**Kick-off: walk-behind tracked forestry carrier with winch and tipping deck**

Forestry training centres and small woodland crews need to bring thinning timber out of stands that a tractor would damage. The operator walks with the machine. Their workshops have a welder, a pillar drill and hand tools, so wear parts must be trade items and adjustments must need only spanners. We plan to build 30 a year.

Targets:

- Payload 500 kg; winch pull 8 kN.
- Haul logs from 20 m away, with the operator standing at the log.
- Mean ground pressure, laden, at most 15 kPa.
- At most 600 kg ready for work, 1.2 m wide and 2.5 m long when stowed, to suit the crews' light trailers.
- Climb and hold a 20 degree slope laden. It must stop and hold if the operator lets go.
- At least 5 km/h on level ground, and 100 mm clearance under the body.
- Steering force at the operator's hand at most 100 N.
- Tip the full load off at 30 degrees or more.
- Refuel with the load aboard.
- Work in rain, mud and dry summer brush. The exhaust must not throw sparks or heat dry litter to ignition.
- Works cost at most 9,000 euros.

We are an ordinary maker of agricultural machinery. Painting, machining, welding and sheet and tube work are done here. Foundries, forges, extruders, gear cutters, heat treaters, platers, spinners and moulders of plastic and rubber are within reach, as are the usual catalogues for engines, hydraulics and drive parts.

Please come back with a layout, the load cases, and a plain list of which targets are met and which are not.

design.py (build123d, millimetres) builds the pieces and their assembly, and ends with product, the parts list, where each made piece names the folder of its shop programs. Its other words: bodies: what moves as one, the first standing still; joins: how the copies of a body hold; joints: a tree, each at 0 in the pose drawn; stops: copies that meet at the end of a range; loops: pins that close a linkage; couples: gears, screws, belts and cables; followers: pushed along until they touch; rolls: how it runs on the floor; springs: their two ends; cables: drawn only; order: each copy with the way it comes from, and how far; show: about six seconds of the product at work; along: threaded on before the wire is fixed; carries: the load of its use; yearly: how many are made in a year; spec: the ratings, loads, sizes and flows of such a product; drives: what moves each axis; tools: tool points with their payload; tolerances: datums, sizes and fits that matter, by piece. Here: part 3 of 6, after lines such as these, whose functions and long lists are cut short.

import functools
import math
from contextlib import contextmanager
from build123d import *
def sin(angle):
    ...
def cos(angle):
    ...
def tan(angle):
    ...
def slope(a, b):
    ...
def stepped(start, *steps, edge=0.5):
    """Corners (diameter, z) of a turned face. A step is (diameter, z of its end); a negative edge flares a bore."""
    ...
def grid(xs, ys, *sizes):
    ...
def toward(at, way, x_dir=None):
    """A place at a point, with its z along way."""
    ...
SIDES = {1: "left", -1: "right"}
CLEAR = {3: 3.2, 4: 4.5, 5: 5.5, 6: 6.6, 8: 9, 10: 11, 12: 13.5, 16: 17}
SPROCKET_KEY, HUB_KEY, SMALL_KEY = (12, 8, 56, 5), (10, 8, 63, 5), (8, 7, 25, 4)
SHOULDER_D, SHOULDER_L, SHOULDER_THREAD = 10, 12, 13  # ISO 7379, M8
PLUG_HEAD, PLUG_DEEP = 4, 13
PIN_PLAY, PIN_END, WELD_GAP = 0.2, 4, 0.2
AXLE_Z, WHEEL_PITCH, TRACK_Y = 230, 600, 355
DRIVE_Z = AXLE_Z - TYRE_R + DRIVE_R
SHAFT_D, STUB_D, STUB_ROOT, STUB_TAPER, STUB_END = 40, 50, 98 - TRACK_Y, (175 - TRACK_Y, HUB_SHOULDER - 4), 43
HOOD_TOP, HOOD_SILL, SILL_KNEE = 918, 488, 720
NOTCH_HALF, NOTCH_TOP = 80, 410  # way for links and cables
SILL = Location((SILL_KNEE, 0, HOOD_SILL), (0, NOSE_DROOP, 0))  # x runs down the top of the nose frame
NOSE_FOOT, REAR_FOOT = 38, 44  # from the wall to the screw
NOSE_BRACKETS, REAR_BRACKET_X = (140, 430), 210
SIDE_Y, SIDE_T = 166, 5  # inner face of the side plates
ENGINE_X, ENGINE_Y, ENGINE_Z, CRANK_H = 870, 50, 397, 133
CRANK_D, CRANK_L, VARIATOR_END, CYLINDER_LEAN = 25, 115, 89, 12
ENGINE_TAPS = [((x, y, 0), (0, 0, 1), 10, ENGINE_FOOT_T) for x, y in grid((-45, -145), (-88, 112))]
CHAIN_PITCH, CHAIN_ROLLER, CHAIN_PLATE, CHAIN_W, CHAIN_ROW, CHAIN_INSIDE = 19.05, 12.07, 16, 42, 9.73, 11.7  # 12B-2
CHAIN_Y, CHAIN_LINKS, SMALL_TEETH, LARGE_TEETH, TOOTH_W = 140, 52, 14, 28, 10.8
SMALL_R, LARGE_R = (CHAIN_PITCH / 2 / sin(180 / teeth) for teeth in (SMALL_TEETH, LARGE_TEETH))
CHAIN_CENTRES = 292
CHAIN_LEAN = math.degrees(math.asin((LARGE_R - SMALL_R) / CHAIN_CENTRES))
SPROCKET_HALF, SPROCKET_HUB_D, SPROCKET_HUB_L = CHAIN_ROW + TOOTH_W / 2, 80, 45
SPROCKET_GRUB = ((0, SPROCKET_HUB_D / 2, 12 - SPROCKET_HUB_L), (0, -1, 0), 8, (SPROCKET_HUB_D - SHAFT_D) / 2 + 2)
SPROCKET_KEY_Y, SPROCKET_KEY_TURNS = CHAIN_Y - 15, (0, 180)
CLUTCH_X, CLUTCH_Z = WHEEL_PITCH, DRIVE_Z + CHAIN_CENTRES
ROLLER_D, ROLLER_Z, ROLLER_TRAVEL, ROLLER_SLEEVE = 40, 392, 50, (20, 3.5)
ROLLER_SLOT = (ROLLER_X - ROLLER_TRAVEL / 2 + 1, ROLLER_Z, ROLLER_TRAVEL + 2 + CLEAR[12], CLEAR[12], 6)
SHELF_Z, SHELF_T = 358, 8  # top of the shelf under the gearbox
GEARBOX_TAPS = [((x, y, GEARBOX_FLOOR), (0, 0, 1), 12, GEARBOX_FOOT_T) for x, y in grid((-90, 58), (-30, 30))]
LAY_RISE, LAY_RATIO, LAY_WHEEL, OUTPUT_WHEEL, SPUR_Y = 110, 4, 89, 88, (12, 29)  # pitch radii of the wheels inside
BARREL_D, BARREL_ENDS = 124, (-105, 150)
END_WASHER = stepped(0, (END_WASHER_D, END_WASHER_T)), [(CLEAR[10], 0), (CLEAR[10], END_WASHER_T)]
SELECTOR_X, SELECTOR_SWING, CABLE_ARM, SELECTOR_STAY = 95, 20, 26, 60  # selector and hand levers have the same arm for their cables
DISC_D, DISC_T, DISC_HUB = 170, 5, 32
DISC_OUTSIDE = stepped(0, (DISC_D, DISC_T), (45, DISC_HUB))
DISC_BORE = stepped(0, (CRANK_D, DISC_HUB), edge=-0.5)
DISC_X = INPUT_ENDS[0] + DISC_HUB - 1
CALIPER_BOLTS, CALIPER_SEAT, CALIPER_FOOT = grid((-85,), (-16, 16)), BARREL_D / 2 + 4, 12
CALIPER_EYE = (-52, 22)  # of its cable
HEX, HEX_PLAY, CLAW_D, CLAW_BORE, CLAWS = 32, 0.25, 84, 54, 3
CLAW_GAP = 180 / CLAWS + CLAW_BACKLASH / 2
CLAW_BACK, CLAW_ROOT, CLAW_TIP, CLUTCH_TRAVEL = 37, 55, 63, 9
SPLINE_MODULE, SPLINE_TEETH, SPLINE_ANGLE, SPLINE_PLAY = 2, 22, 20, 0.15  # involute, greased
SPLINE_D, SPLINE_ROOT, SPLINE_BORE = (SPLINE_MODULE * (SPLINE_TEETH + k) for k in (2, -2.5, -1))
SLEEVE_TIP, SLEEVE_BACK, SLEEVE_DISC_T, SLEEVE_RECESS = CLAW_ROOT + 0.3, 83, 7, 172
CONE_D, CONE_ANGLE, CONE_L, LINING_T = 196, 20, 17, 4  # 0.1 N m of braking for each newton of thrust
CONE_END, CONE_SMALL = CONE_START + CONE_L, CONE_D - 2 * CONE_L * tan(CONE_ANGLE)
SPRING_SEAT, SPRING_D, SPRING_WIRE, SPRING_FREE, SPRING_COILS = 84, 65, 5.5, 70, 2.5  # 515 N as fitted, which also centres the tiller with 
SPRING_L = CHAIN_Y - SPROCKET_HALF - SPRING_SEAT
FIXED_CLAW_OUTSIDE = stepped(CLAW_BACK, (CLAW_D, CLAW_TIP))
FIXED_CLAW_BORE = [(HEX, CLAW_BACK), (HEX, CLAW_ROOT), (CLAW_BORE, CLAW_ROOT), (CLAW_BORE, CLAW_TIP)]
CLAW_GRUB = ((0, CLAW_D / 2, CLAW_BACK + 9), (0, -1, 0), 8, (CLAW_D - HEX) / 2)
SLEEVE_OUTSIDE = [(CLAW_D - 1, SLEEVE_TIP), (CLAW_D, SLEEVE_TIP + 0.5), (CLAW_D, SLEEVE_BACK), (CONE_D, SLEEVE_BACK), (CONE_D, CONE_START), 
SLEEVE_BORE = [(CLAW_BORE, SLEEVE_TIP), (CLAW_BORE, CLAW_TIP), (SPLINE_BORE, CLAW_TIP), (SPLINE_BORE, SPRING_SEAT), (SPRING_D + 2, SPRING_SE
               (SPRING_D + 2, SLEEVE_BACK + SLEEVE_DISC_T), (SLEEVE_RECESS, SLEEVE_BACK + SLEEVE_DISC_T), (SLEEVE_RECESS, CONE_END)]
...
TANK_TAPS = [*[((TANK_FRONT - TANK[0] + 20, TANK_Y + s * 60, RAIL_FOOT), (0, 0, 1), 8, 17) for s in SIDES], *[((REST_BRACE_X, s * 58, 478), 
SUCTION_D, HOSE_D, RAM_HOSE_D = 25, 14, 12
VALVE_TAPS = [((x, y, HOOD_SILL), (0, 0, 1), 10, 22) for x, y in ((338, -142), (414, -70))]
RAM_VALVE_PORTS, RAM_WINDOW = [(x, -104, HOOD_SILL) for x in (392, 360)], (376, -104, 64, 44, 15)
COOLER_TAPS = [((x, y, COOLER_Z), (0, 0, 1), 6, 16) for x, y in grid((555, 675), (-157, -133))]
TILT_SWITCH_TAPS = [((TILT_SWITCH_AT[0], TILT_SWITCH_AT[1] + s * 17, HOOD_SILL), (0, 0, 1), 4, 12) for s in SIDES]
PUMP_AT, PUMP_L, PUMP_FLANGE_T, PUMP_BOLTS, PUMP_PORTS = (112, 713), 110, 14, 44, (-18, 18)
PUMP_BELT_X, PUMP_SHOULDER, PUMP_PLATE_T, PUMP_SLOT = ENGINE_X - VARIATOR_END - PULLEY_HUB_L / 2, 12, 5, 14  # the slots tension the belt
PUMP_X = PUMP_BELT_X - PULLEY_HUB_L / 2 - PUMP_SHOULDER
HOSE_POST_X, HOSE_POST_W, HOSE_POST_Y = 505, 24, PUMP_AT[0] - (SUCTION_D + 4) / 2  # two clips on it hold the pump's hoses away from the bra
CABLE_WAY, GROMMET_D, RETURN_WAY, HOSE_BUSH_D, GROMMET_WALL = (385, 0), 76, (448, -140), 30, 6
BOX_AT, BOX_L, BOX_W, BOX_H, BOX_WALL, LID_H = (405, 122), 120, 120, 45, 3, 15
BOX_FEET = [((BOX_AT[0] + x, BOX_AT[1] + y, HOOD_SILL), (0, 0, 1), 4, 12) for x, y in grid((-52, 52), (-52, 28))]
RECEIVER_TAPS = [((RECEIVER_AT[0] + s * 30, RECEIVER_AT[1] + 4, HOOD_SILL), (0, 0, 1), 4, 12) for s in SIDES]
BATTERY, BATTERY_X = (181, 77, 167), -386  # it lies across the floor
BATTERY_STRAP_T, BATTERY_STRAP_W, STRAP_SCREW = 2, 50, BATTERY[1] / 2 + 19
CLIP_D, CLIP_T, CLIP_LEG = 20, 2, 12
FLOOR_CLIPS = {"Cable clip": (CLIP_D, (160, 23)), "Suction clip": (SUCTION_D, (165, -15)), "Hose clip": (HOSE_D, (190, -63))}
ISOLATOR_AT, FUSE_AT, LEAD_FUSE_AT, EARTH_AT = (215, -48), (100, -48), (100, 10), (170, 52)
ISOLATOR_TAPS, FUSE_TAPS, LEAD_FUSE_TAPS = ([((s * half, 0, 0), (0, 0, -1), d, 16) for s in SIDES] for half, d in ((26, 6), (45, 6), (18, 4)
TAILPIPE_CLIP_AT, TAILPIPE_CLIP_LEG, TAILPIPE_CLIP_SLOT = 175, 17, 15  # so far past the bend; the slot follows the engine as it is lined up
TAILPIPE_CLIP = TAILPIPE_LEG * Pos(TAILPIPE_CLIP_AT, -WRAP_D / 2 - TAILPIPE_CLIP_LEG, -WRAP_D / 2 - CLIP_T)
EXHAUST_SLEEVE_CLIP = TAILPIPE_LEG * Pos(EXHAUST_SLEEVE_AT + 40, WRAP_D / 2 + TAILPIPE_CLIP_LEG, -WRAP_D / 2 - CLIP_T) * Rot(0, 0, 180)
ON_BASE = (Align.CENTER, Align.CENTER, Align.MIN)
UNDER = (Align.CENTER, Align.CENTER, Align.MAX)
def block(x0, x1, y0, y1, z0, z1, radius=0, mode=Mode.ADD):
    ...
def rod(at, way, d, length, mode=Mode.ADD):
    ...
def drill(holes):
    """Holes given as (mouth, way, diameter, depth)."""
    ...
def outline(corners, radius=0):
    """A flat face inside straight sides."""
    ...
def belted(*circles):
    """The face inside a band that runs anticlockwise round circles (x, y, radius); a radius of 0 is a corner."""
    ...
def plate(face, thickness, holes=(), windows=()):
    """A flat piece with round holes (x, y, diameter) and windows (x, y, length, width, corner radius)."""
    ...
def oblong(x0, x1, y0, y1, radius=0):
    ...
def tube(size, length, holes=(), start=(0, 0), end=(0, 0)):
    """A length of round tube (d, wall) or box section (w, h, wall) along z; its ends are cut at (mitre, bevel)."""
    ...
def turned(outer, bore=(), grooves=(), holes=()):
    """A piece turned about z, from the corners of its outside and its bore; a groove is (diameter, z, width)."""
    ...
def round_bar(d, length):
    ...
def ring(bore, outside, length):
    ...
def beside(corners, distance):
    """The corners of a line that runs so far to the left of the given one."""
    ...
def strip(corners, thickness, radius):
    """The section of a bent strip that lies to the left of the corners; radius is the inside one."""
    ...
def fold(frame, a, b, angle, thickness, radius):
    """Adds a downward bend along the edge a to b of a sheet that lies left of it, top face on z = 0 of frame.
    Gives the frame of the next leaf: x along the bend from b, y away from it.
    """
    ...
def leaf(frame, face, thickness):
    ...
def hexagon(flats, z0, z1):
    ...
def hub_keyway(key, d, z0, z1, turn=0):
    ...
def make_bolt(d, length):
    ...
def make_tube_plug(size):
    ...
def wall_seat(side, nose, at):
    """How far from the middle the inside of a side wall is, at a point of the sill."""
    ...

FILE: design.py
def make_gearbox_output():
    with BuildPart() as shaft:
        Cylinder(19, 2 * CLAW_BACK)
        add(hexagon(HEX, -CLAW_ROOT, CLAW_ROOT))
        rod((0, 0, SPUR_Y[0]), (0, 0, 1), 2 * OUTPUT_WHEEL, SPUR_Y[1] - SPUR_Y[0])
        drill([((0, 0, s * CLAW_ROOT), (0, 0, -s), PILOT_BUSH[1], CLAW_ROOT - PILOT_Y + 2) for s in SIDES])
    return shaft.part


def make_gearbox_lay_shaft():
    with BuildPart() as shaft:
        Cylinder(12.5, 61.6)
        Cylinder(LAY_WHEEL, 20)
        rod((0, 0, SPUR_Y[0]), (0, 0, 1), 2 * (LAY_RISE - OUTPUT_WHEEL) - 1, SPUR_Y[1] - SPUR_Y[0])
    return shaft.part


def make_gearbox_selector():
    with BuildPart() as arm:
        add(plate(belted((0, 0, 14), (CABLE_ARM, 0, 8)), 6, [(CABLE_ARM, 0, 6)]))
        Cylinder(7, 39, align=UNDER)
    return arm.part


def make_end_washer():
    return turned(*END_WASHER)


def make_brake_disc():
    with BuildPart() as disc:
        add(turned(DISC_OUTSIDE, DISC_BORE))
        hub_keyway(SMALL_KEY, CRANK_D, 0, DISC_HUB)
    return disc.part


def make_brake_caliper():
    middle = DISC_X - DISC_T / 2
    with BuildPart() as caliper:
        block(middle - 24, BARREL_ENDS[0] - 0.5, -26, 26, -14, 42, 3)
        block(middle, -70, -28, 28, 0, CALIPER_FOOT)
        block(middle - DISC_T / 2 - 0.2, middle + DISC_T / 2 + 0.2, -30, 30, -14, DISC_D / 2 + 2 - CALIPER_SEAT, mode=Mode.SUBTRACT)
        rod((middle - 24, 0, 12), (-1, 0, 0), 44, 26)  # case of the springs
        y, z = CALIPER_EYE
        block(middle - 56, middle - 50, y - 8, 8, z - 8, z + 8)  # release arm
        block(middle - 20, middle - 14, y - 8, -24, z - 8, z + 8)  # stay of the cable's sheath
        rod((middle - 20, y, z), (1, 0, 0), 6, 6, Mode.SUBTRACT)
        drill([((x, y, 0), (0, 0, 1), CLEAR[8], CALIPER_FOOT) for x, y in CALIPER_BOLTS])
    return caliper.part


# ---------------------------------------------------------------- Chains and steering clutches
def chain_pins():
    """Where the pins lie, with the small sprocket at the origin and the large one along x."""
    lean = -CHAIN_LEAN
    run, wrap = CHAIN_CENTRES * cos(lean) / CHAIN_PITCH, LARGE_TEETH * (0.5 - lean / 180)
    pins = []
    for k in range(CHAIN_LINKS):
        if k < run:
            pins.append(Vector(0, SMALL_R).rotate(Axis.Z, -lean) + Vector(cos(lean), -sin(lean)) * k * CHAIN_PITCH)
        elif k < run + wrap:
            pins.append(Vector(CHAIN_CENTRES, 0) + Vector(0, LARGE_R).rotate(Axis.Z, -lean - (k - run) * 360 / LARGE_TEETH))
        elif k < 2 * run + wrap:
            pins.append(Vector(CHAIN_CENTRES, 0) + Vector(0, -LARGE_R).rotate(Axis.Z, lean) - Vector(cos(lean), sin(lean)) * (k - run - wrap) * CHAIN_PITCH)
        else:
            pins.append(Vector(0, SMALL_R).rotate(Axis.Z, (CHAIN_LINKS - k) * 360 / SMALL_TEETH - lean))
    return pins


def make_chain():
    pins = chain_pins()
    links = [Location((a + b) / 2, (0, 0, slope(tuple(a), tuple(b)))) for a, b in zip(pins, pins[1:] + pins[:1])]
    outer = CHAIN_ROW + CHAIN_INSIDE / 2
    with BuildPart() as chain:
        with BuildSketch(mode=Mode.PRIVATE) as plates:
            with Locations(*pins):
                Circle(CHAIN_PLATE / 2)
            with Locations(*links):
                Rectangle(CHAIN_PITCH, 0.75 * CHAIN_PLATE)
        for low, high in ((-CHAIN_W / 2 + 1, -outer), (CHAIN_INSIDE / 2 - CHAIN_ROW, CHAIN_ROW - CHAIN_INSIDE / 2), (outer, CHAIN_W / 2 - 1)):
            extrude(plates.sketch.moved(Pos(0, 0, low)), high - low, dir=(0, 0, 1))
        with Locations(*pins):
            Cylinder(CHAIN_ROLLER / 2, 2 * outer)
            Cylinder(2.9, CHAIN_W)
    return chain.part

def sprocket_rims(teeth, radius):
    """Two rows of teeth about z, with a gap along x."""
    seat = 0.51 * CHAIN_ROLLER
    with BuildPart(mode=Mode.PRIVATE) as rims:
        with BuildSketch(mode=Mode.PRIVATE) as row:
            Circle(radius + 0.3 * CHAIN_PITCH - 1)
            with PolarLocations(radius, teeth):
                Circle(seat, mode=Mode.SUBTRACT)
                add(outline([(-seat * sin(25), -seat * cos(25)), (9, -11.2), (9, 11.2), (-seat * sin(25), seat * cos(25))]), mode=Mode.SUBTRACT)
        for z in (-SPROCKET_HALF, SPROCKET_HALF - TOOTH_W):
            extrude(row.sketch.moved(Pos(0, 0, z)), TOOTH_W, dir=(0, 0, 1))
        Cylinder(radius - 11, 2 * SPROCKET_HALF)
    return rims.part


def spline(root, tip, play):
    """Involute teeth between two diameters, one of them along x; play thickens each."""
    pitch = SPLINE_MODULE * SPLINE_TEETH
    base = pitch * cos(SPLINE_ANGLE)

    def on_flank(d, side, k):
        lean = math.acos(min(base / d, 1))
        half = (math.pi * SPLINE_MODULE / 2 + play) / pitch + tan(SPLINE_ANGLE) - math.radians(SPLINE_ANGLE) - math.tan(lean) + lean
        return Vector(d / 2, 0).rotate(Axis.Z, 360 * k / SPLINE_TEETH + side * math.degrees(half))

    flank, edges = (root, pitch, tip), []
    for k in range(SPLINE_TEETH):
        rising, falling = [on_flank(d, -1, k) for d in flank], [on_flank(d, 1, k) for d in flank[::-1]]
        edges += [Edge.make_three_point_arc(*rising), Edge.make_line(rising[-1], falling[0]), Edge.make_three_point_arc(*falling), Edge.make_line(falling[-1], on_flank(root, -1, k + 1))]
    return Face(Wire(edges))


def spline_bore():
    return spline(SPLINE_BORE, SPLINE_D + 0.5, SPLINE_PLAY)


def make_small_sprocket():
    with BuildPart() as sprocket:
        add(sprocket_rims(SMALL_TEETH, SMALL_R))
        extrude(spline_bore(), CHAIN_W, both=True, mode=Mode.SUBTRACT)
    return sprocket.part


def chain_roller_shape():
    length = SIDE_Y - BAY_Y - 1
    return stepped(0, (ROLLER_D, length), edge=1), stepped(0, (ROLLER_SLEEVE[0] + 0.3, length), edge=-0.5)


def make_chain_roller():
    return turned(*chain_roller_shape())


def make_roller_sleeve():
    return tube(ROLLER_SLEEVE, SIDE_Y - BAY_Y)


def make_large_sprocket():
    with BuildPart() as sprocket:
        add(sprocket_rims(LARGE_TEETH, LARGE_R))
        Cylinder(SPROCKET_HUB_D / 2, SPROCKET_HUB_L, align=UNDER)
        Cylinder(SHAFT_D / 2 + 0.01, 3 * SPROCKET_HUB_L, mode=Mode.SUBTRACT)
        for turn in SPROCKET_KEY_TURNS:
            hub_keyway(SPROCKET_KEY, SHAFT_D, -SPROCKET_HUB_L, SPROCKET_HALF, turn)
        drill([SPROCKET_GRUB])
    return sprocket.part


def claw_gap():
    """The room between two claws, along x."""
    half = CLAW_GAP / 2
    return outline([(0, 0), (CLAW_D * cos(half), -CLAW_D * sin(half)), (CLAW_D * cos(half), CLAW_D * sin(half))])


def cut_claws(first, z0, z1):
    for k in range(CLAWS):
        add(Solid.extrude(claw_gap(), (0, 0, z1 - z0)).moved(Location((0, 0, z0), (0, 0, first + 360 * k / CLAWS))), mode=Mode.SUBTRACT)


def make_fixed_claw():
    with BuildPart() as claw:
        add(turned(FIXED_CLAW_OUTSIDE, FIXED_CLAW_BORE, holes=[CLAW_GRUB]))
        add(hexagon(HEX + HEX_PLAY, CLAW_BACK, CLAW_ROOT), mode=Mode.SUBTRACT)
        cut_claws(180, CLAW_ROOT, CLAW_TIP)
    return claw.part


def make_sliding_claw():
    with BuildPart() as claw:
        add(turned(SLEEVE_OUTSIDE, SLEEVE_BORE, holes=SLEEVE_VENTS))
        extrude(spline_bore(), CONE_END, dir=(0, 0, 1), mode=Mode.SUBTRACT)
        cut_claws(0, SLEEVE_TIP, CLAW_TIP)
    return claw.part


def make_clutch_shaft():
    with BuildPart() as shaft:
        add(turned(CLUTCH_SHAFT_OUTSIDE))
        extrude(spline(SPLINE_ROOT, SPLINE_D + 0.4, 0), HOUSING_SHOULDER, dir=(0, 0, 1), mode=Mode.INTERSECT)
    return shaft.part


def make_pilot_bush():
    return ring(*PILOT_BUSH)


def make_clutch_spring():
    return ring(SPRING_D - 2 * SPRING_WIRE, SPRING_D, SPRING_L)


def make_brake_cone():
    return turned(CONE_OUTSIDE, CONE_BORE, holes=CONE_TAPS)


def make_brake_lining():
    inside = [(CONE_D, RING_START), (CONE_SMALL, RING_START + CONE_L)]
    return turned([(d + LINING_D - CONE_D, z) for d, z in inside], inside)


def make_clutch_spacer():
    return turned(CLUTCH_SPACER_OUTSIDE, CLUTCH_SPACER_BORE)


def make_bearing_housing():
    return turned(HOUSING_OUTSIDE, HOUSING_BORE, holes=HOUSING_HOLES)


# ---------------------------------------------------------------- Steering levers, links, column and tiller
def lever_turn():
    """How far a lever turns to put its cone on."""
    reach, side = LEVER_X - CLUTCH_X, FOLLOWER_Y - LEVER_Y
    return math.degrees(math.asin((side + CLUTCH_TRAVEL + FOLLOWER_PLAY) / math.hypot(reach, side)) - math.atan2(side, reach))


def on_lever(x, y):
    """Where a point of the lever arm lies at rest; its edges are square to the machine when the cone is on."""
    return tuple(Vector(x, y).rotate(Axis.Z, lever_turn()))[:2]


def lever_rest():
    x, y = on_lever(LEVER_REST, LEVER_HALF + 3.05)
    return LEVER_X + x, LEVER_Y + y


def link_place(side, swing=0):
    """A link's pin, with x pointing away from its guide."""
    pin = Vector(COLUMN_X, 0) + Vector(LINK_PIN_AT[0], side * LINK_PIN_AT[1]).rotate(Axis.Z, swing)
    return Location((pin.X, pin.Y, LINK_Z), (0, 0, slope((GUIDE_PIN_X, side * LINK_Y), tuple(pin))))


def link_length():
    """From a link's pin to its nose, so that the cone closes at full swing."""
    link = link_place(1, SWING)
    return round((link.position.X - LEVER_X - LEVER_FACE - LINK_NOSE_R) / link.x_axis.direction.X + LINK_NOSE_R - 0.05, 1)


def make_lever_tube():
    return ring(PIVOT_BORE, LEVER_TUBE[0], LEVER_L)


def make_lever_arm():
    back, half = LEVER_FACE - 22, LEVER_HALF
    corners = [(-half, -half), (back - 15, -half), (back, -35), (back, -LEVER_TIP), (LEVER_FACE, -LEVER_TIP), (LEVER_FACE, half), (0, half), (-half, 11)]
    return plate(outline([on_lever(*corner) for corner in corners], 3), LEVER_ARM_T, [(0, 0, PIVOT_BORE), (*RETURN_LEVER, 6)])


def make_return_spring():
    """Along x, from one screw to the other."""
    span, loop = math.dist(*RETURN_ENDS), (RETURN_D - RETURN_WIRE) / 2 - 0.1
    eye = loop - RETURN_WIRE / 2 - 3
    with BuildPart() as spring:
        with BuildLine() as path:
            Line((eye + loop + 2, loop), (eye, loop))
            JernArc((eye, loop), (-1, 0), loop, 215)
        with BuildSketch(Plane((eye + loop + 2, loop, 0), z_dir=(-1, 0, 0))):
            Circle(RETURN_WIRE / 2)
        hook = sweep(path=path.wire())
        add(hook.moved(Location((span, 0, 0), (0, 0, 180))))
        add(ring(RETURN_D - 2 * RETURN_WIRE, RETURN_D, span - 2 * (eye + loop + 1)).moved(toward((eye + loop + 1, 0, 0), (1, 0, 0))))
    return spring.part


def make_fork_arm():
    stud = (CLUTCH_X - LEVER_X, FOLLOWER_Y - LEVER_Y)
    return plate(belted((-11, -15, 0), (-11, 15, 0), (*stud, FOLLOWER_D / 2 - 1)), FORK_T, [(0, 0, LEVER_TUBE[0]), (*stud, FOLLOWER_STUD[0])])


def make_cam_follower():
    """Its roller runs on needles, but is drawn in one with the stud."""
    d, length = FOLLOWER_STUD
    return turned([(d - 1, -length), (d, 0.5 - length), (d, 0), (17, 0), (17, 0.6), *stepped(0.6, (FOLLOWER_D, FOLLOWER_W))])


def make_lever_pin():
    return turned(*LEVER_PIN)


def make_link_eye():
    with BuildSketch() as plan:
        add(oblong(LIMITER_COLLAR - LIMITER_AT, 0, -LINK_W / 2, LINK_W / 2))
        Circle(LINK_BUSH_D / 2 + 5)
    return plate(plan.face(), LINK_T, [(0, 0, LINK_BUSH_D + 0.2)])


def make_link_rod():
    return turned(LINK_ROD, holes=[LINK_ROD_HOLE])


def make_link_spring():
    return ring(LIMITER_BORE + 0.4, LIMITER_D - 0.6, LIMITER_L)


def make_link_sleeve():
    return turned(LINK_SLEEVE, holes=LINK_SLEEVE_HOLES)


def make_spring_pin_pin():
    with BuildPart() as pin:
        with Locations((0, 0, -SPRING_PIN_L / 2)):
            Cylinder(SPRING_PIN_D / 2, SPRING_PIN_L)
            chamfer(pin.edges().filter_by(GeomType.CIRCLE), SPRING_PIN_CHAMFER, 0.5 * SPRING_PIN_WALL)
            Cylinder(SPRING_PIN_D / 2 - SPRING_PIN_WALL, SPRING_PIN_L, mode=Mode.SUBTRACT)
        with Locations((0, -SPRING_PIN_D / 2, -SPRING_PIN_L / 2)):
            Box(SPRING_PIN_SLOT, SPRING_PIN_D, SPRING_PIN_L, mode=Mode.SUBTRACT)
    return pin.part


def make_push_link():
    nose, root = LINK_NOSE_R - link_length(), -LIMITER_AT - LINK_SLEEVE[-1][1]
    slot = -math.dist((GUIDE_PIN_X, LINK_Y), (COLUMN_X + LINK_PIN_AT[0], LINK_PIN_AT[1])) - 1
    with BuildPart() as link:
        with BuildSketch():
            add(belted((0, 0, LINK_NOSE_R), (nose, 0, LINK_NOSE_R)))
            add(oblong(nose - 2 * LINK_NOSE_R, root, -LINK_W / 2, LINK_W / 2), mode=Mode.INTERSECT)
            with Locations((slot, 0)):
                SlotOverall(LINK_SLOT, SHOULDER_D + 0.3, mode=Mode.SUBTRACT)
        extrude(amount=LINK_T)
    return link.part


def make_link_bush():
    with BuildPart() as bush:
        add(round_bar(LINK_BUSH_D, LINK_BUSH_L))
        add(hexagon(LINK_BUSH_FLATS, LINK_BUSH_L, LINK_BUSH_L + LINK_BUSH_HEAD))
        drill([LINK_BUSH_HOLE])
    return bush.part


def make_cross_arm():
    x, y = LINK_PIN_AT
    with BuildPart() as arm:
        with BuildSketch():
            add(belted((0, 0, 24), (x, y + ECCENTRIC, 14), (x, -y - ECCENTRIC, 14)))
            add(belted((0, 0, CROSS_TAIL_R), (-CROSS_TAIL, 0, CROSS_TAIL_R)))
            with Locations((x, y + ECCENTRIC), (x, -y - ECCENTRIC)):
                Circle(6, mode=Mode.SUBTRACT)
            add(Circle(COLUMN_D / 2 + 0.1, mode=Mode.PRIVATE) & Rectangle(COLUMN_FLATS + 0.2, COLUMN_FLATS + 0.2, mode=Mode.PRIVATE), mode=Mode.SUBTRACT)
        extrude(amount=CROSS_ARM_T)
    return arm.part


def make_column():
    with BuildPart() as column:
        add(turned(COLUMN_OUTSIDE, holes=[COLUMN_TAP]))
        with PolarLocations((COLUMN_FLATS + 10) / 2, 4):
            Box(10, COLUMN_D, CROSS_ARM_T - 0.5, align=ON_BASE, mode=Mode.SUBTRACT)
    return column.part


def make_head_bush():
    return turned(BUSH_OUTSIDE, BUSH_BORE)


def make_lock_plate():
    """Its arc lies under the lock pin through the whole swing."""
    with BuildSketch() as plan:
        add(belted((LOCK_AT[0] / 4, LOCK_AT[1] / 4, 18), (*LOCK_AT, 10)))
        SlotArc(Edge.make_circle(math.hypot(*LOCK_AT), Plane.XY, *[slope((0, 0), LOCK_AT) + way * (SWING + OVERSWING) for way in (-1, 1)]), LOCK_D + 14)
    return plate(plan.face(), LOCK_T, [(0, 0, HEAD_TUBE[0]), (*LOCK_AT, LOCK_D + 0.4)])


def make_swing_plate():
    face = belted((0, 0, 27), (TILLER_OFFSET + 8, -18, 14), (TILLER_OFFSET + 14, 20, 14), (*LOCK_AT, 18), (20, 26, 0))
    return plate(face, SWING_T, [(0, 0, COLUMN_D + WELD_GAP), (*LOCK_AT, PLUNGER_D)])


def make_lock_pin_body():
    with BuildPart() as body:
        add(turned(stepped(-PLUNGER_L, (PLUNGER_D, 0), (16, PLUNGER_TOP))))
        add(hexagon(22, 0, 8))
        Cylinder(LOCK_D / 2 + 0.03, 4 * PLUNGER_L, mode=Mode.SUBTRACT)
    return body.part


def make_lock_pin():
    knob = [(d, PLUNGER_TOP + z) for d, z in ((LOCK_D, 0), (22, 0), (22, 11), (31, 16), (31, 21), (25, 24))]
    return turned([(LOCK_D - 2, -PLUNGER_L - PLUNGER_STROKE), (LOCK_D, 1 - PLUNGER_L - PLUNGER_STROKE), *knob])


def bent_rod(corners, d, radius):
    with BuildPart() as piece:
        with BuildLine() as path:
            FilletPolyline(*corners, radius=radius)
        with BuildSketch(Plane((*corners[0], 0), z_dir=Vector(*corners[1]) - Vector(*corners[0]))):
            Circle(d / 2)
        sweep(path=path.wire())
    return piece.part


def make_cheek():
    foot = SWING_Z + SWING_T - TILLER_Z
    face = belted((-45, foot, 0), (30, foot, 0), *[(*bar, 15) for bar in STOP_BARS])
    return plate(face, CHEEK_T, [(0, 0, PIVOT_D + 0.3), *[(*bar, STOP_BAR_D + WELD_GAP) for bar in STOP_BARS]])


def make_tiller_pad():
    length, width, thickness = TILLER_PAD
    return plate(oblong(-length / 2, length / 2, -width / 2, width / 2, 3), thickness)


def make_stop_bar():
    return round_bar(*STOP_BAR)


def make_tiller_tube():
    return tube(*TILLER)


def make_tiller_sleeve():
    return ring(PIVOT_BORE, TILLER_SLEEVE[0][0], TILLER_SLEEVE[1])


def make_tiller_disc():
    return ring(PIVOT_D + 1, FRICTION_D, TILLER_DISC_T)


def make_friction_washer():
    return ring(PIVOT_D + 0.5, FRICTION_D, FRICTION_T)


def make_pivot_bolt():
    return make_bolt(PIVOT_D, PIVOT_L)


def make_disc_spring():
    bore, outside, thickness = CUP_SPRING
    return turned([(outside, 0), (outside, thickness)], [(bore, CUP_FITTED - thickness), (bore, CUP_FITTED)])


def make_cable_tie():
    half, reach = TILLER_TUBE[0] / 2, TILLER_TUBE[0] / 2 + CONTROL_CABLE_D + 0.6
    with BuildPart() as tie:
        with BuildSketch():
            add(oblong(-half - 1.2, half + 1.2, -half - 1.2, reach + 1.2, 4.2))
            add(oblong(half, half + 6, -3, 4))
            add(oblong(-half, half, -half, reach, 3), mode=Mode.SUBTRACT)
        extrude(amount=4.8)
    return tie.part


def make_handlebar():
    return tube(BAR, BAR_L)


def make_grip():
    outer = [(42, -GRIP_L), (42, 5 - GRIP_L), (31, 7 - GRIP_L), (33, -GRIP_L / 2), (31, -4), (34, 0), (30, 4)]
    return turned(outer, [(BAR[0], -GRIP_L), (BAR[0], 0), (0, 0), (0, 4)])


def make_control_perch():
    """The clamp of a lever on the handlebar, which runs along y."""
    with BuildPart() as perch:
        rod((0, -11, 0), (0, 1, 0), BAR[0] + 12, 22)
        block(0, CONTROL_PIVOT + 11, -11, 11, -10, 10, 2)
        block(CONTROL_PIVOT - 14, CONTROL_PIVOT + 12, -12, 12, -4.1, 4.1, mode=Mode.SUBTRACT)
        rod((CONTROL_PIVOT, 0, -10), (0, 0, 1), 6, 20)
        block(BAR[0] / 2 + 2, CONTROL_PIVOT - 8, -22, -9.5, -8, 8)
        block(CONTROL_PIVOT - 10, CONTROL_WIRE + 7, -22, -15, -8, 8)
        rod((CONTROL_WIRE, -22, 0), (0, -1, 0), 10, 10)  # adjuster of the cable
        rod((CONTROL_WIRE, -15, 0), (0, -1, 0), CONTROL_CABLE_D + 1, 17, Mode.SUBTRACT)
        block(-23, 0, -11, 11, -8, 8)  # ears
        block(-24, 0, -11, 11, -1, 1, mode=Mode.SUBTRACT)
        drill([((0, -11, 0), (0, 1, 0), BAR[0], 22), PERCH_TAP, ((PERCH_TAP[0][0], 0, 0), (0, 0, 1), CLEAR[4], 8), ((PERCH_TAP[0][0], 0, 8), (0, 0, 1), 8, 10)])
    return perch.part


def make_control_lever(length):
    lean = CONTROL_SWING - 3
    with BuildSketch() as side:
        add(belted((0, 0, 9), (length * sin(lean), length * cos(lean), 5)))
        add(belted((0, 0, 9), (CABLE_ARM, 0, 5)))
    return plate(side.face(), 8, [(0, 0, 6.1)])


def make_stop_switch():
    with BuildPart() as switch:
        add(make_tube_plug(TILLER_TUBE))
        block(-24, 24, -24, 24, PLUG_HEAD - 1, 52, 5)
        drill([((0, 0, 52), (0, 0, -1), 22.1, 24), (START_AT, (0, -1, 0), 16.1, 12)])
    return switch.part


def make_start_button():
    return turned([(16, -8), (16, 3), (14, 4)])


def make_stop_button():
    return turned([(22, -18), (22, 6), (60, 6), (60, 12), (40, 20)])


# ---------------------------------------------------------------- Chassis
def on_sill(along, below=0):
    """A point of the side view, so far down the sill and so far under it."""
    point = (SILL * Pos(along, 0, -below)).position
    return point.X, point.Z


def belly():
    return [*BELLY, on_sill(NOSE_CROSS - NOSE_TUBE[0] / 2, TRAY_T + NOSE_TUBE[1])]


def pan_screws():
    """Where the screws bear on the belly pan, with z pointing out of it."""
    corners = [Vector(x, 0, z) for x, z in belly()]
    ways = [(b - a).normalized() for a, b in zip(corners, corners[1:])]
    return [toward(corners[k] + ways[k] * along + Vector(0, side * PAN_SCREW_Y), ways[k].cross(Vector(0, -1, 0)), ways[k]) for side in SIDES for k, along in PAN_SCREWS]


def bracket_seats():
    """Where the hood's brackets stand, with y toward the wall: the place and the length of the foot."""
    nose = [(SILL * Pos(along, 0, 0), True, NOSE_FOOT) for along in NOSE_BRACKETS]
    seats = [*nose, (Pos(REAR_BRACKET_X, 0, HOOD_SILL), False, REAR_FOOT)]
    return [(seat * Rot(0, 0, 90 - 90 * side) * Pos(0, wall_seat(1, on_nose, seat.position)), foot) for seat, on_nose, foot in seats for side in SIDES]


def make_rail():
    return tube(*RAIL)


def make_cross_tube():
    return tube(*CROSS_TUBE)


def make_floor():
    holes = [(BATTERY_X + s * STRAP_SCREW, 0, CLEAR[6]) for s in SIDES] + [(x, y, CLEAR[8] + 1) for (x, y, _), *_ in TANK_TAPS[:2]] + [(*spot, CLEAR[8]) for _, spot in FLOOR_CLIPS.values()]
    return plate(oblong(RAIL_REAR, RAIL_FRONT, -FLOOR_HALF, FLOOR_HALF, 5), FLOOR_T, holes + [(x, 0, 20) for x in (TANK_DRAIN_X, 300)])


def make_battery_chock():
    return plate(oblong(BATTERY_X - 25, BATTERY_X + 25, RAIL_FOOT + 14, RAIL_TOP - 14, 3), SIDE_T)


def make_side_plate(bore=HOUSING_FIT):
    front, top = on_sill(NOSE_CROSS + NOSE_TUBE[0] / 2, TRAY_T), HEAD_Z + HEAD_T
    lap = [(WINCH_SHELF_X, RAIL_TOP - 20), (RAIL_FRONT - 130, RAIL_TOP - 20), (RAIL_FRONT - 90, RAIL_FOOT)]
    corners = [*lap, *belly(), on_sill(NOSE_CROSS + NOSE_TUBE[0] / 2, TRAY_T + NOSE_TUBE[1]), front, (front[0], top), (1030, top),
               (SILL_KNEE + 10, HOOD_SILL + 5), (CLUTCH_X + CASE_HALF, WEB_TOP), (CLUTCH_X - CASE_HALF, WEB_TOP), (BELLY[0][0], SIDE_TOP), (WINCH_SHELF_X, SIDE_TOP)]
    holes = [(WHEEL_PITCH, DRIVE_Z, PAD_HOLE), (CLUTCH_X, CLUTCH_Z, bore), *[(x, z, 6) for x, z in BELT_GUARD_SCREWS]]
    holes += [(CLUTCH_X + x, CLUTCH_Z + z, d) for ring_of, d in ((HOUSING_SCREWS, 5), (CONE_SCREWS, 16)) for x, z in ring_of]
    clip_slots = [(clip.position.X, clip.position.Z, TAILPIPE_CLIP_SLOT, CLEAR[8], 4) for clip in (TAILPIPE_CLIP, EXHAUST_SLEEVE_CLIP)]
    return plate(outline(corners), SIDE_T, holes, [SIDE_WINDOW, ROLLER_SLOT, *clip_slots])


def make_bearing_pad():
    return plate(oblong(-PAD_SIDE / 2, PAD_SIDE / 2, -PAD_SIDE / 2, PAD_SIDE / 2, 16), PAD_T, [(0, 0, PAD_HOLE), *[(x, y, 14) for x, y in UCF_HOLES]])


def make_centre_plate():
    under, front, foot = SHELF_Z - SHELF_T, WHEEL_PITCH + PAD_SIDE / 2, DRIVE_Z - PAD_SIDE / 2
    corners = [(RAIL_FRONT, RAIL_FOOT + 8), (495, RAIL_FOOT + 8), (530, foot), (front, foot), (SHELF_FRONT - 60, under), (RAIL_FRONT, under)]
    return plate(outline(corners), CENTRE_T, [(WHEEL_PITCH, DRIVE_Z, 70), *[(WHEEL_PITCH + x, DRIVE_Z + z, 15.5) for x, z in UCF_HOLES]], [(WHEEL_PITCH, 314, 200, 36, 16)])


def make_gearbox_shelf():
    half = [(RAIL_FRONT, SIDE_Y), (CLUTCH_X - CHAIN_BAY, SIDE_Y), (CLUTCH_X - CHAIN_BAY, BAY_Y), (CLUTCH_X + CHAIN_BAY, BAY_Y), (CLUTCH_X + CHAIN_BAY, SIDE_Y), (SHELF_FRONT, SIDE_Y)]
    holes = [(CLUTCH_X + x, y, CLEAR[12] + 0.5) for (x, y, _), *_ in GEARBOX_TAPS]
    rest_x, rest_y = lever_rest()
    for s in SIDES:
        holes += [(LEVER_X, s * LEVER_Y, 16), (RETURN_SHELF[0], s * RETURN_SHELF[1], 6), (rest_x, s * rest_y, 6), (GUIDE_PIN_X, s * LINK_Y, 8)]
    return plate(outline(half + [(x, -y) for x, y in half[::-1]]), SHELF_T, holes, grid((560,), (-75, 75), 140, 48, 15) + grid((770,), (-75, 75), 84, 80, 15))


def make_cone_web():
    holes = [(CLUTCH_X, CLUTCH_Z, WEB_HOLE), *[(CLUTCH_X + x, CLUTCH_Z + z, CLEAR[6] + 1) for x, z in CONE_SCREWS]]
    return plate(oblong(CLUTCH_X - CASE_HALF, CLUTCH_X + CASE_HALF, SHELF_Z, WEB_TOP), WEB_T, holes, [ROLLER_SLOT])


def make_chain_wall():
    return plate(oblong(WEB_Y + WEB_T, SIDE_Y, SHELF_Z, WEB_TOP), WEB_T)

def make_lever_lug():
    rear, front, web = CLUTCH_X - CASE_HALF - LEVER_X, CLUTCH_X + CASE_HALF - LEVER_X, WEB_Y - LEVER_Y
    face = belted((rear, web, 0), (rear, web - 12, 0), (-30, 14, 0), (0, 0, 17), (front, web - 12, 0), (front, web, 0))
    return plate(face, LUG_T, [(0, 0, 16)])


def make_engine_plate():
    holes = [(ENGINE_X - x, ENGINE_Y - y, 14) for (x, y, _), *_ in ENGINE_TAPS]  # oversize, to line up the pulleys
    return plate(oblong(ENGINE_PLATE_X, HEAD_PLATE_X, -SIDE_Y, SIDE_Y), ENGINE_PLATE_T, holes, [(x, 0, length, ENGINE_WINDOW_W, 20) for x, length in ENGINE_WINDOWS])


def make_engine_rib():
    top = ENGINE_Z + ENGINE_RIB_LIP
    return plate(oblong(-SIDE_Y, SIDE_Y, top - ENGINE_RIB_H, top), SHEET_T, windows=[(0, LINK_Z + LINK_T / 2, *LINK_WINDOW)])


def make_head_plate():
    """Its tip is the eye by which the carrier is tied to a tree for a hard pull."""
    half = [(HEAD_PLATE_X, SIDE_Y), (1160, SIDE_Y), (1180, NOTCH_HALF - 15), (COLUMN_X + 35, 25)]
    with BuildSketch() as plan:
        add(outline(half + [(x, -y) for x, y in half[::-1]]))
        add(belted((COLUMN_X, 0, 32), (ANCHOR_X, 0, ANCHOR_D + 3)))
    return plate(plan.face(), HEAD_T, [(COLUMN_X, 0, HEAD_TUBE[0] + WELD_GAP), (ANCHOR_X, 0, ANCHOR_D)], grid((1136,), (-108, 108), 36, 68, 15))


def make_head_tube():
    return turned(HEAD_OUTSIDE, HEAD_BORE)


def make_stop_lug():
    drop = HEAD_Z - CROSS_ARM_Z - CROSS_ARM_T / 2
    return plate(belted((0, 0, 13), (15, drop, 0), (-15, drop, 0)) & oblong(-15, 15, -13, drop), STOP_LUG_T, [(0, 0, 10)])


def make_winch_shelf():
    holes = [(seat * Pos(0, -foot)).position for seat, foot in bracket_seats() if foot == REAR_FOOT]
    holes = [(p.X, p.Y, 6) for p in holes] + [(*CABLE_WAY, GROMMET_D), (*RETURN_WAY, HOSE_BUSH_D)]
    holes += [(x, y, CLEAR[d]) for (x, y, _), _, d, _ in WINCH_TAPS + VALVE_TAPS + BOX_FEET + RECEIVER_TAPS + TILT_SWITCH_TAPS]
    return plate(oblong(WINCH_SHELF_X, RAIL_FRONT, -WINCH_SHELF_HALF, WINCH_SHELF_HALF, 8), WINCH_SHELF_T, holes, [(WINCH_AT[0] + 15, 0, 100, 110, 15), RAM_WINDOW, (*BOX_AT, 76, 84, 15)])


def make_belly_pan():
    *corners, end = [Vector(*corner) for corner in belly()]
    end -= (end - corners[-1]).normalized() * 2
    with BuildPart() as pan:
        with BuildSketch(Plane.XZ):
            add(strip([*corners, end], PAN_T, PAN_BEND))
        extrude(amount=SIDE_Y - PAN_PLAY, both=True)
        drill([(seat.position + seat.z_axis.direction, -seat.z_axis.direction, CLEAR[8] + 1, PAN_T + 2) for seat in pan_screws()])
        drill([((WHEEL_PITCH, s * 70, BELLY[1][1]), (0, 0, 1), 16, PAN_T) for s in SIDES])  # drains
    return pan.part


def make_screw_tab():
    return plate(oblong(-TAB_W / 2, TAB_W / 2, PAN_SCREW_Y - SIDE_Y, TAB_L + PAN_SCREW_Y - SIDE_Y), LUG_T, [(0, 0, 8)])


def make_nose_rail():
    return tube(*NOSE_RAIL)


def make_nose_cross_tube():
    return tube(*NOSE_CROSS_TUBE)


def make_tray_strip():
    y = wall_seat(1, True, SILL.position) - NOSE_FOOT
    start, end, depth = TRAY_NOTCH
    notch = ((start + end) / 2, SIDE_Y + SIDE_T, end - start, 2 * depth, TRAY_NOTCH_R)
    return plate(oblong(NOSE_START, NOSE_END, SIDE_Y + SIDE_T, TRAY_Y), TRAY_T, [(along, y, CLEAR[6] + 1.4) for along in NOSE_BRACKETS], [notch])


def make_chain_cover():
    """It covers the right chain, and carries the oil cooler."""
    reach, holes = CASE_HALF + TAB_W + 2, [(x, -y, CLEAR[6]) for (x, y, _), *_ in COOLER_TAPS]
    return plate(oblong(CLUTCH_X - reach, CLUTCH_X + reach, WEB_Y, SIDE_Y + SIDE_T, 6), SHEET_T, holes + [(x, y, CLEAR[8] + 1) for x, y in COVER_BOLTS])


def make_pump_plate():
    """It covers the left chain."""
    face = oblong(CLUTCH_X - CASE_HALF - TAB_W - 2, PUMP_X + PUMP_PLATE_T + 4, PUMP_AT[0] - 32, SIDE_Y + SIDE_T, 3)
    return plate(face, PUMP_PLATE_T, [(x, y, CLEAR[8] + 1) for x, y in COVER_BOLTS])


def hose_clips():
    """Where the clips of the suction and the delivery hose lie on their post."""
    return [toward((HOSE_POST_X, HOSE_POST_Y, PUMP_AT[1] + port + way * (d / 2 + CLIP_LEG)), LEFT, FORE * way) for port, d, way in zip(PUMP_PORTS, (SUCTION_D, HOSE_D), (-1, 1))]


def make_hose_post():
    holes = [(clip.position.X, clip.position.Z, 8) for clip in hose_clips()]
    return plate(oblong(HOSE_POST_X - HOSE_POST_W / 2, HOSE_POST_X + HOSE_POST_W / 2, WEB_TOP + PUMP_PLATE_T, holes[1][1] + HOSE_POST_W / 2), LUG_T, holes)


def make_pump_bracket():
    foot, top = WEB_TOP + PUMP_PLATE_T - PUMP_AT[1], PUMP_BOLTS + PUMP_SLOT / 2
    slots = [(x, 0, d + PUMP_SLOT, d, d / 2 - 0.5) for x, d in ((0, 33), (-PUMP_BOLTS, CLEAR[8]), (PUMP_BOLTS, CLEAR[8]))]
    return plate(belted((foot, 31, 0), (foot, -31, 0), (0, -21, 10), (top, 0, 13), (0, 21, 10)), PUMP_PLATE_T, windows=slots)


def make_belt_guard():
    t, (inner, hem) = BELT_GUARD_T, BELT_GUARD_SKIRT
    wall, half, top, bend = toward((BELT_GUARD_X + t, 0, 0), FORE, LEFT), SIDE_Y + SIDE_T - t, BELT_GUARD_TOP - t, BELT_GUARD_X - t
    left, right = BELT_GUARD_FEET.values()
    with BuildPart() as guard:
        leaf(wall, outline([(-half, right), (inner, right), (inner, hem), (SIDE_Y - 1, hem), (SIDE_Y - 1, left), (half, left), (half, top), (-half, top)]), t)
        roof = fold(wall, (half - RIM_RELIEF, top), (RIM_RELIEF - half, top), 90, t, t)
        leaf(roof, oblong(0, 2 * (half - RIM_RELIEF), 0, BELT_GUARD_ROOF), t)
        for s, foot in BELT_GUARD_FEET.items():
            ends = [(s * half, foot), (s * half, top - RIM_RELIEF)][::s]
            side = [(bend, top - RIM_RELIEF), (bend, foot), (SILL_KNEE + 10, HOOD_SILL + 2), (BELT_GUARD_REAR, HOOD_SILL + 2), (BELT_GUARD_REAR, WEB_TOP), (bend - BELT_GUARD_ROOF, top - RIM_RELIEF)]
            leaf(fold(wall, *ends, 90, t, t), outline([(s * (ends[1][1] - z), bend - x) for x, z in side]), t)
        drill([((x, -SIDE_Y - 10, z), (0, 1, 0), CLEAR[6] + 1.4, 2 * SIDE_Y + 20) for x, z in BELT_GUARD_SCREWS])
    return guard.part


def make_arm_post():
    return tube(*ARM_POST)


def make_rest_post():
    return tube(*REST_POST)


def make_prop_pin():
    with BuildPart() as pin:
        add(turned(stepped(-PROP_L, (PROP_D, 0), (22, 16), edge=1)))
        block(-35, 35, -9, 9, 14, 32, 4)
    return pin.part


def make_hinge_bracket():
    lap, foot = BATTERY_X - BATTERY[1] / 2 - 3, RAIL_FOOT + CROSS_TUBE[0][1]
    with BuildSketch() as side:
        add(belted((*DECK_HINGE, JOINT_R + 3), (RAIL_REAR - 6, foot - 22, 0), (lap, RAIL_FOOT + 10, 0), (lap, RAIL_TOP + 8, 0)))
        add(oblong(RAIL_REAR, RAIL_REAR + CROSS_TUBE[0][0] + 2, RAIL_FOOT, foot), mode=Mode.SUBTRACT)
        add(belted((-535, 304, 13), (-640, 391, 6)), mode=Mode.SUBTRACT)
    return plate(side.face(), LUG_PLATE_T, [(*DECK_HINGE, JOINT_D)])


def make_hinge_brace():
    """It also carries the isolator, the fuses and the earth stud."""
    seats = [(ISOLATOR_AT, ISOLATOR_TAPS), (FUSE_AT, FUSE_TAPS), (LEAD_FUSE_AT, LEAD_FUSE_TAPS)]
    holes = [(u + x, v, CLEAR[d]) for (u, v), taps in seats for (x, _, _), _, d, _ in taps]
    return plate(oblong(0, HINGE_BRACE_L, -HINGE_Y, HINGE_Y), SHEET_T, [*holes, (*ISOLATOR_AT, 26), (*EARTH_AT, CLEAR[8])])


def make_rest_brace():
    top, under, notch = REST_BRACE_TOP, REST_BRACE_TOP - REST_BRACE_BAR, TONGUE_W / 2 + TONGUE_PLAY
    reach, floor = REST_Y + 6, DECK_UNDER - TONGUE_DROP - 4
    half = [(0, floor - 52), (RAIL_INNER - 2, RAIL_TOP + 22), (RAIL_INNER - 2, RAIL_TOP), (reach, RAIL_TOP), (reach, RAIL_TOP + 34), (48, under - 22), (70, under), (reach, under),
            (reach, top), (notch + 6, top), (notch, top - 8), (notch, floor)]
    return plate(outline(half + [(-y, z) for y, z in half[:0:-1]], 3), REST_BRACE_T, [(y, z, CLEAR[8] + 1) for (_, y, z), *_ in TANK_TAPS[2:]])


def make_ram_lug():
    """It is welded to the top and to both upright walls of the cross tube."""
    (w, h, wall), x, neck = CROSS_TUBE[0], CROSS_XS[-1], RAM_BASE[0] - JOINT_R
    rear, front, foot, top = x - w / 2 - RAM_LUG_LEG, x + w / 2 + RAM_LUG_LEG, RAIL_FOOT + 2 * wall, RAIL_FOOT + h
    with BuildSketch() as side:
        add(belted((neck, foot, 0), (front, foot, 0), (front, top, 0), (*RAM_BASE, JOINT_R)))
        add(outline([(rear, foot), (neck, foot), (neck, top + RAM_LUG_HEEL), (rear, top + RAM_LUG_LEG)]))
        fillet(side.vertices().sort_by_distance((neck, top + RAM_LUG_HEEL, 0))[0], RAM_LUG_LEG)
        add(oblong(x - (w + WELD_GAP) / 2, x + (w + WELD_GAP) / 2, RAIL_FOOT - h, top, 2 * wall), mode=Mode.SUBTRACT)
    return plate(side.face(), LINK_PLATE_T, [(*RAM_BASE, JOINT_D)])


# ---------------------------------------------------------------- Track tensioners
def make_slider():
    return tube(*SLIDER)


def make_slider_shim():
    return plate(oblong(-SHIM_L, 0, -SHIM_W / 2, SHIM_W / 2, 4), SHIM_T)


def make_nut_block():
    foot = SLIDER_Z + SLIDER_TUBE[1] / 2 - TENSION_Z
    return plate(belted((-18, foot, 0), (18, foot, 0), (0, 0, 18)), NUT_BLOCK_T, [(0, 0, 16)])


def make_tension_lug():
    foot = RAIL_TOP - TENSION_Z
    return plate(belted((-22, foot, 0), (22, foot, 0), (0, 0, 19)), LUG_PLATE_T, [(0, 0, 16.5)])


# ---------------------------------------------------------------- Tipping gear
def make_arm_plate():
    return plate(belted((*ARM_TIP, JOINT_R), (*ARM_PIVOT, 33)), ARM_T, [(*ARM_TIP, JOINT_D), (*ARM_PIVOT, 25)])


def make_arm_tube():
    return tube(*ARM_TUBE)


def make_crank_plate():
    (w, h, wall), _ = ARM_TUBE
    window = Location(ARM_CROSS, ARM_LEAN) * oblong(-(w + WELD_GAP) / 2, (w + WELD_GAP) / 2, -(h + WELD_GAP) / 2, (h + WELD_GAP) / 2, 2 * wall)
    return plate((belted((*ARM_CROSS, 45), (*RAM_EYE, JOINT_R)) - window).face(), LINK_PLATE_T, [(*RAM_EYE, JOINT_D)])


def make_arm_pin():
    return turned(ARM_PIN, holes=[ARM_PIN_TAP])


def make_deck_link():
    span = math.dist(ARM_TIP, DECK_PIN)
    return plate(belted((0, 0, JOINT_R - 2), (span, 0, JOINT_R - 2)), LINK_PLATE_T, [(0, 0, JOINT_D), (span, 0, JOINT_D), (span / 2, 0, LINK_STAY[0] + WELD_GAP)])


def make_link_stay():
    return round_bar(*LINK_STAY)


def make_link_pin():
    return turned(*LINK_PIN)


def make_ram_pin():
    return turned(*RAM_PIN)


def ram_eye(x, way):
    with BuildPart() as eye:
        rod((x, -RAM_EYE_W / 2, 0), (0, 1, 0), 40, RAM_EYE_W)
        with Locations((x + 12 * way, 0, 0)):
            Box(24, RAM_EYE_W, 32)
        drill([((x, -RAM_EYE_W / 2, 0), (0, 1, 0), JOINT_D + 0.2, RAM_EYE_W)])
    return eye.part


def make_ram_barrel():
    front, gland = RAM_CLOSED - 36, RAM_PORTS[1]
    with BuildPart() as barrel:
        rod((24, 0, 0), (1, 0, 0), RAM_BORE + 10, front - 24)
        chamfer(barrel.edges().filter_by(GeomType.CIRCLE), 2)
        add(ram_eye(0, 1))
        for x in RAM_PORTS:
            rod((x, 0, 0), (0, 0, 1), 21, 35)
        block(RAM_PORTS[0] - 16, RAM_PORTS[1] + 16, -12, 12, 15, 35, 2)  # load-holding valve
        drill([((42, 0, 0), (1, 0, 0), RAM_BORE, gland - 42), ((gland, 0, 0), (1, 0, 0), RAM_ROD + 0.1, front - gland), *[((x, 0, 35), (0, 0, -1), 13.2, 12) for x in RAM_PORTS]])
    return barrel.part


def make_ram_rod():
    with BuildPart() as piece:
        rod((42, 0, 0), (1, 0, 0), RAM_BORE - 0.1, RAM_PORTS[1] - 42 - RAM_STROKE)
        rod((42, 0, 0), (1, 0, 0), RAM_ROD, RAM_CLOSED - 64)
        add(ram_eye(RAM_CLOSED, -1))
    return piece.part


# ---------------------------------------------------------------- Deck and stakes
def rim(frame, a, b, start=0, end=0):
    """Turns a rim down from an edge; start and end cut its lower corners back."""
    a, b = Vector(*a), Vector(*b)
    way, depth = (b - a).normalized(), RIM_H - DECK_BEND - DECK_T
    length = (b - a).length - 2 * RIM_RELIEF
    down = fold(frame, tuple(a + way * RIM_RELIEF)[:2], tuple(b - way * RIM_RELIEF)[:2], 90, DECK_T, DECK_BEND)
    leaf(down, outline([(0, 0), (length, 0), (length - start, depth), (end, depth)]), DECK_T)


def tail_frame():
    """The top of the sloping tail: x to the left from its middle, y down the slope."""
    axis = Pos(0, 0, -DECK_BEND - DECK_T)
    return Location((DECK_PLAN[0][0], 0, DECK_Z), (0, 0, 90)) * axis * Rot(-TAIL_FALL, 0, 0) * axis.inverse()


def on_rim(side):
    """Where a stake's pin comes out of the rim: x up, z outward."""
    (rear, half), lean = DECK_PLAN[0], slope(*DECK_PLAN[:2])
    outside = half + (STAKE_X - rear) * tan(lean) + (DECK_BEND + DECK_T) / cos(lean)
    return toward((STAKE_X, side * outside, STAKE_PIN_Z), (-sin(lean), side * cos(lean), 0), UP)


def make_deck_plate():
    top, (rear, half), mitre = Pos(0, 0, DECK_Z), DECK_PLAN[0], RIM_H * tan(TAIL_FALL / 2)
    right, left = [(x, -y) for x, y in DECK_PLAN], DECK_PLAN[::-1]
    tail = [(half, 0), (TAIL_HALF, TAIL_L), (-TAIL_HALF, TAIL_L), (-half, 0)]
    with BuildPart() as deck:
        leaf(top, outline(right + left), DECK_T)
        rim(top, *right[:2], start=mitre)
        rim(top, *right[1:])
        rim(top, *left[:2])
        rim(top, *left[1:], end=mitre)
        fold(top, (rear, half), (rear, -half), TAIL_FALL, DECK_T, DECK_BEND)
        leaf(tail_frame(), outline(tail), DECK_T)
        rim(tail_frame(), *tail[:2], start=mitre)
        rim(tail_frame(), *tail[1:3])
        rim(tail_frame(), *tail[2:], end=mitre)
        with BuildSketch(Plane.XY.offset(DECK_Z)):
            with Locations(*[(STAKE_X, s * STAKE_Y) for s in SIDES]):
                RectangleRounded(STAKE_TUBE[0] + 1, STAKE_TUBE[1] + 1, 3)
        extrude(amount=-DECK_T, mode=Mode.SUBTRACT)
        with Locations(*[on_rim(s) for s in SIDES]):
            Cylinder(PIN_COLLAR[0][0] / 2 + 0.75, 3 * DECK_T, mode=Mode.SUBTRACT)
    return deck.part


def make_deck_beam():
    return tube(*DECK_BEAM)


def make_tail_rib():
    knee, under = DECK_PLAN[0][0] - DECK_BEND * tan(TAIL_FALL / 2), DECK_Z - DECK_T
    end = (tail_frame() * Pos(0, TAIL_L - 1, -DECK_T)).position
    top = [(BEAM_REAR + RIB_LAP, under), (knee, under), (end.X, end.Z)]
    face = outline(top + [(p.X, p.Y) for p in beside(top, RIB_H)[::-1]])
    return plate(face.fillet_2d(DECK_BEND, [face.vertices().sort_by_distance((knee, under, 0))[0]]), RIB_T)


def make_socket_strap():
    return plate(oblong(DECK_Z - RIM_H - STAKE_PIN_Z, DECK_Z - DECK_T - STAKE_PIN_Z, -STRAP_W / 2, STRAP_W / 2, 2), STRAP_T, [(0, 0, PIN_COLLAR[0][0] + 2)])


def make_cross_beam():
    return tube(*CROSS_BEAM)


def make_tongue():
    foot, half = DECK_UNDER - TONGUE_DROP, TONGUE_W / 2
    return plate(outline([(6 - half, foot), (half - 6, foot), (half, foot + 6), (half, BEAM_Z + 10), (-half, BEAM_Z + 10), (-half, foot + 6)]), TONGUE_T)


def make_hinge_lug():
    with BuildSketch() as side:
        add(belted((*DECK_HINGE, JOINT_R), (BEAM_REAR + BEAM[0], DECK_UNDER - 8, 0), (BEAM_REAR + BEAM[0], DECK_UNDER, 0), (BEAM_REAR, BEAM_Z + 12, 0)))
        add(oblong(BEAM_REAR, BEAM_REAR + 2 * BEAM[0], DECK_UNDER, DECK_Z), mode=Mode.SUBTRACT)
    return plate(side.face(), LINK_PLATE_T, [(*DECK_HINGE, JOINT_D)])


def make_link_lug():
    x = DECK_PIN[0]
    return plate(belted((*DECK_PIN, JOINT_R), (x + 45, DECK_UNDER, 0), (x - 45, DECK_UNDER, 0)), ARM_T, [(*DECK_PIN, JOINT_D)])


def make_socket():
    return tube(*SOCKET)


def make_stake():
    return tube(*STAKE)


def make_collar():
    window = (0, 0, STAKE_TUBE[0] + WELD_GAP, STAKE_TUBE[1] + WELD_GAP, 2 * STAKE_TUBE[2])
    return plate(oblong(-COLLAR_L / 2, COLLAR_L / 2, -COLLAR_W / 2, COLLAR_W / 2, 3), COLLAR_T, windows=[window])


def make_stake_loop():
    return bent_rod(LOOP_PATH, LOOP_D, ROD_BEND * LOOP_D)


def make_pin_collar():
    return tube(*PIN_COLLAR)


def make_stake_pin():
    return bent_rod(STAKE_PIN_PATH, STAKE_PIN_D, ROD_BEND * STAKE_PIN_D)


# ---------------------------------------------------------------- Headboard and rope
def make_post():
    return tube(*POST)


def make_left_slant():
    return tube(*SLANT_TUBES[1])


def make_right_slant():
    return tube(*SLANT_TUBES[-1])


def make_corner_tube():
    return tube(*CORNER_TUBE)


def make_top_bar():
    return tube(*TOP_BAR)


def make_headboard_rail():
    return tube(*BOARD_RAIL)


def make_guard_bar():
    return tube(*GUARD_BAR)


def make_headboard_plate():
    slots = [(s * y, SIGHT_Z, 28, SIGHT_H, 12) for y in SIGHT_SLOTS for s in SIDES]
    return plate(oblong(-BOARD_HALF, BOARD_HALF, DECK_Z, KNEE_Z - 10), HEADBOARD_T, windows=[(0, SHEAVE_AT[1] - 2, SHEAVE_W, SHEAVE_D + 16, 12), *slots])


def make_gusset():
    return plate(outline([(GUSSET_REAR, DECK_Z), (POST_REAR, DECK_Z), (POST_REAR, GUSSET_TOP), (POST_REAR - 22, GUSSET_TOP), (GUSSET_REAR, DECK_Z + 5)]), GUSSET_T)


def make_top_fork():
    with BuildPart() as fork:
        with BuildSketch():
            add(strip(beside(FORK_PATH, -FORK_BAR[0] / 2), FORK_BAR[0], FORK_BAR[0]))
        extrude(amount=FORK_BAR[1] / 2, both=True)
        drill([FORK_HOLE])
    return fork.part


def make_upright():
    return tube(*UPRIGHT)


def make_rope_keeper():
    return round_bar(*KEEPER)


def make_housing_cheek():
    return plate(outline(HOUSING_SIDE), HOUSING_PLATE_T, [(*SHEAVE_AT, SHEAVE_PIN_D + 0.3), *[(*keeper, KEEPER[0] + WELD_GAP) for keeper in KEEPERS]])


def make_housing_cover():
    return plate(oblong(0, math.dist(*HOUSING_SIDE[3:5]) - 6, -HOUSING_Y - 2, HOUSING_Y + 2), SHEET_T)


def make_sheave():
    side = SHEAVE_W / 2
    outer = [(45, -side), (45, -5), (SHEAVE_ROOT - 10, -5), (SHEAVE_D - 3, 3 - side), (SHEAVE_D, 3 - side), (SHEAVE_D, 5 - side), (SHEAVE_ROOT + 3, -3.5), (SHEAVE_ROOT, -1)]
    return turned(outer + [(d, -z) for d, z in outer[::-1]], stepped(-side, (SHEAVE_PIN_D + 0.1, side), edge=-0.5))


def make_sheave_pin():
    return turned(SHEAVE_PIN, holes=SHEAVE_PIN_TAPS)


def make_sheave_spacer():
    return tube(*SHEAVE_SPACER)


def make_hawse(holes=HAWSE_HOLES):
    with BuildPart() as hawse:
        with BuildSketch(Plane.XZ):
            add(strip([(BRACKET_REAR, FAIRLEAD_Z + BRACKET_H), (BRACKET_REAR, FAIRLEAD_Z), (POST_REAR - HEADBOARD_T, FAIRLEAD_Z)], HOUSING_PLATE_T, HAWSE_R - HOUSING_PLATE_T))
        extrude(amount=HOUSING_Y, both=True)
        if holes:
            drill(holes)
    return hawse.part


def make_fairlead_plate():
    """It holds the tops of the rollers' pins."""
    rear = BRACKET_REAR + HOUSING_PLATE_T
    return plate(oblong(rear, FAIRLEAD_X + FAIRLEAD_BUSH[0], -HOUSING_Y, HOUSING_Y), HOUSING_PLATE_T, [(x, y, d) for (x, y, _), _, d, _ in HAWSE_HOLES])
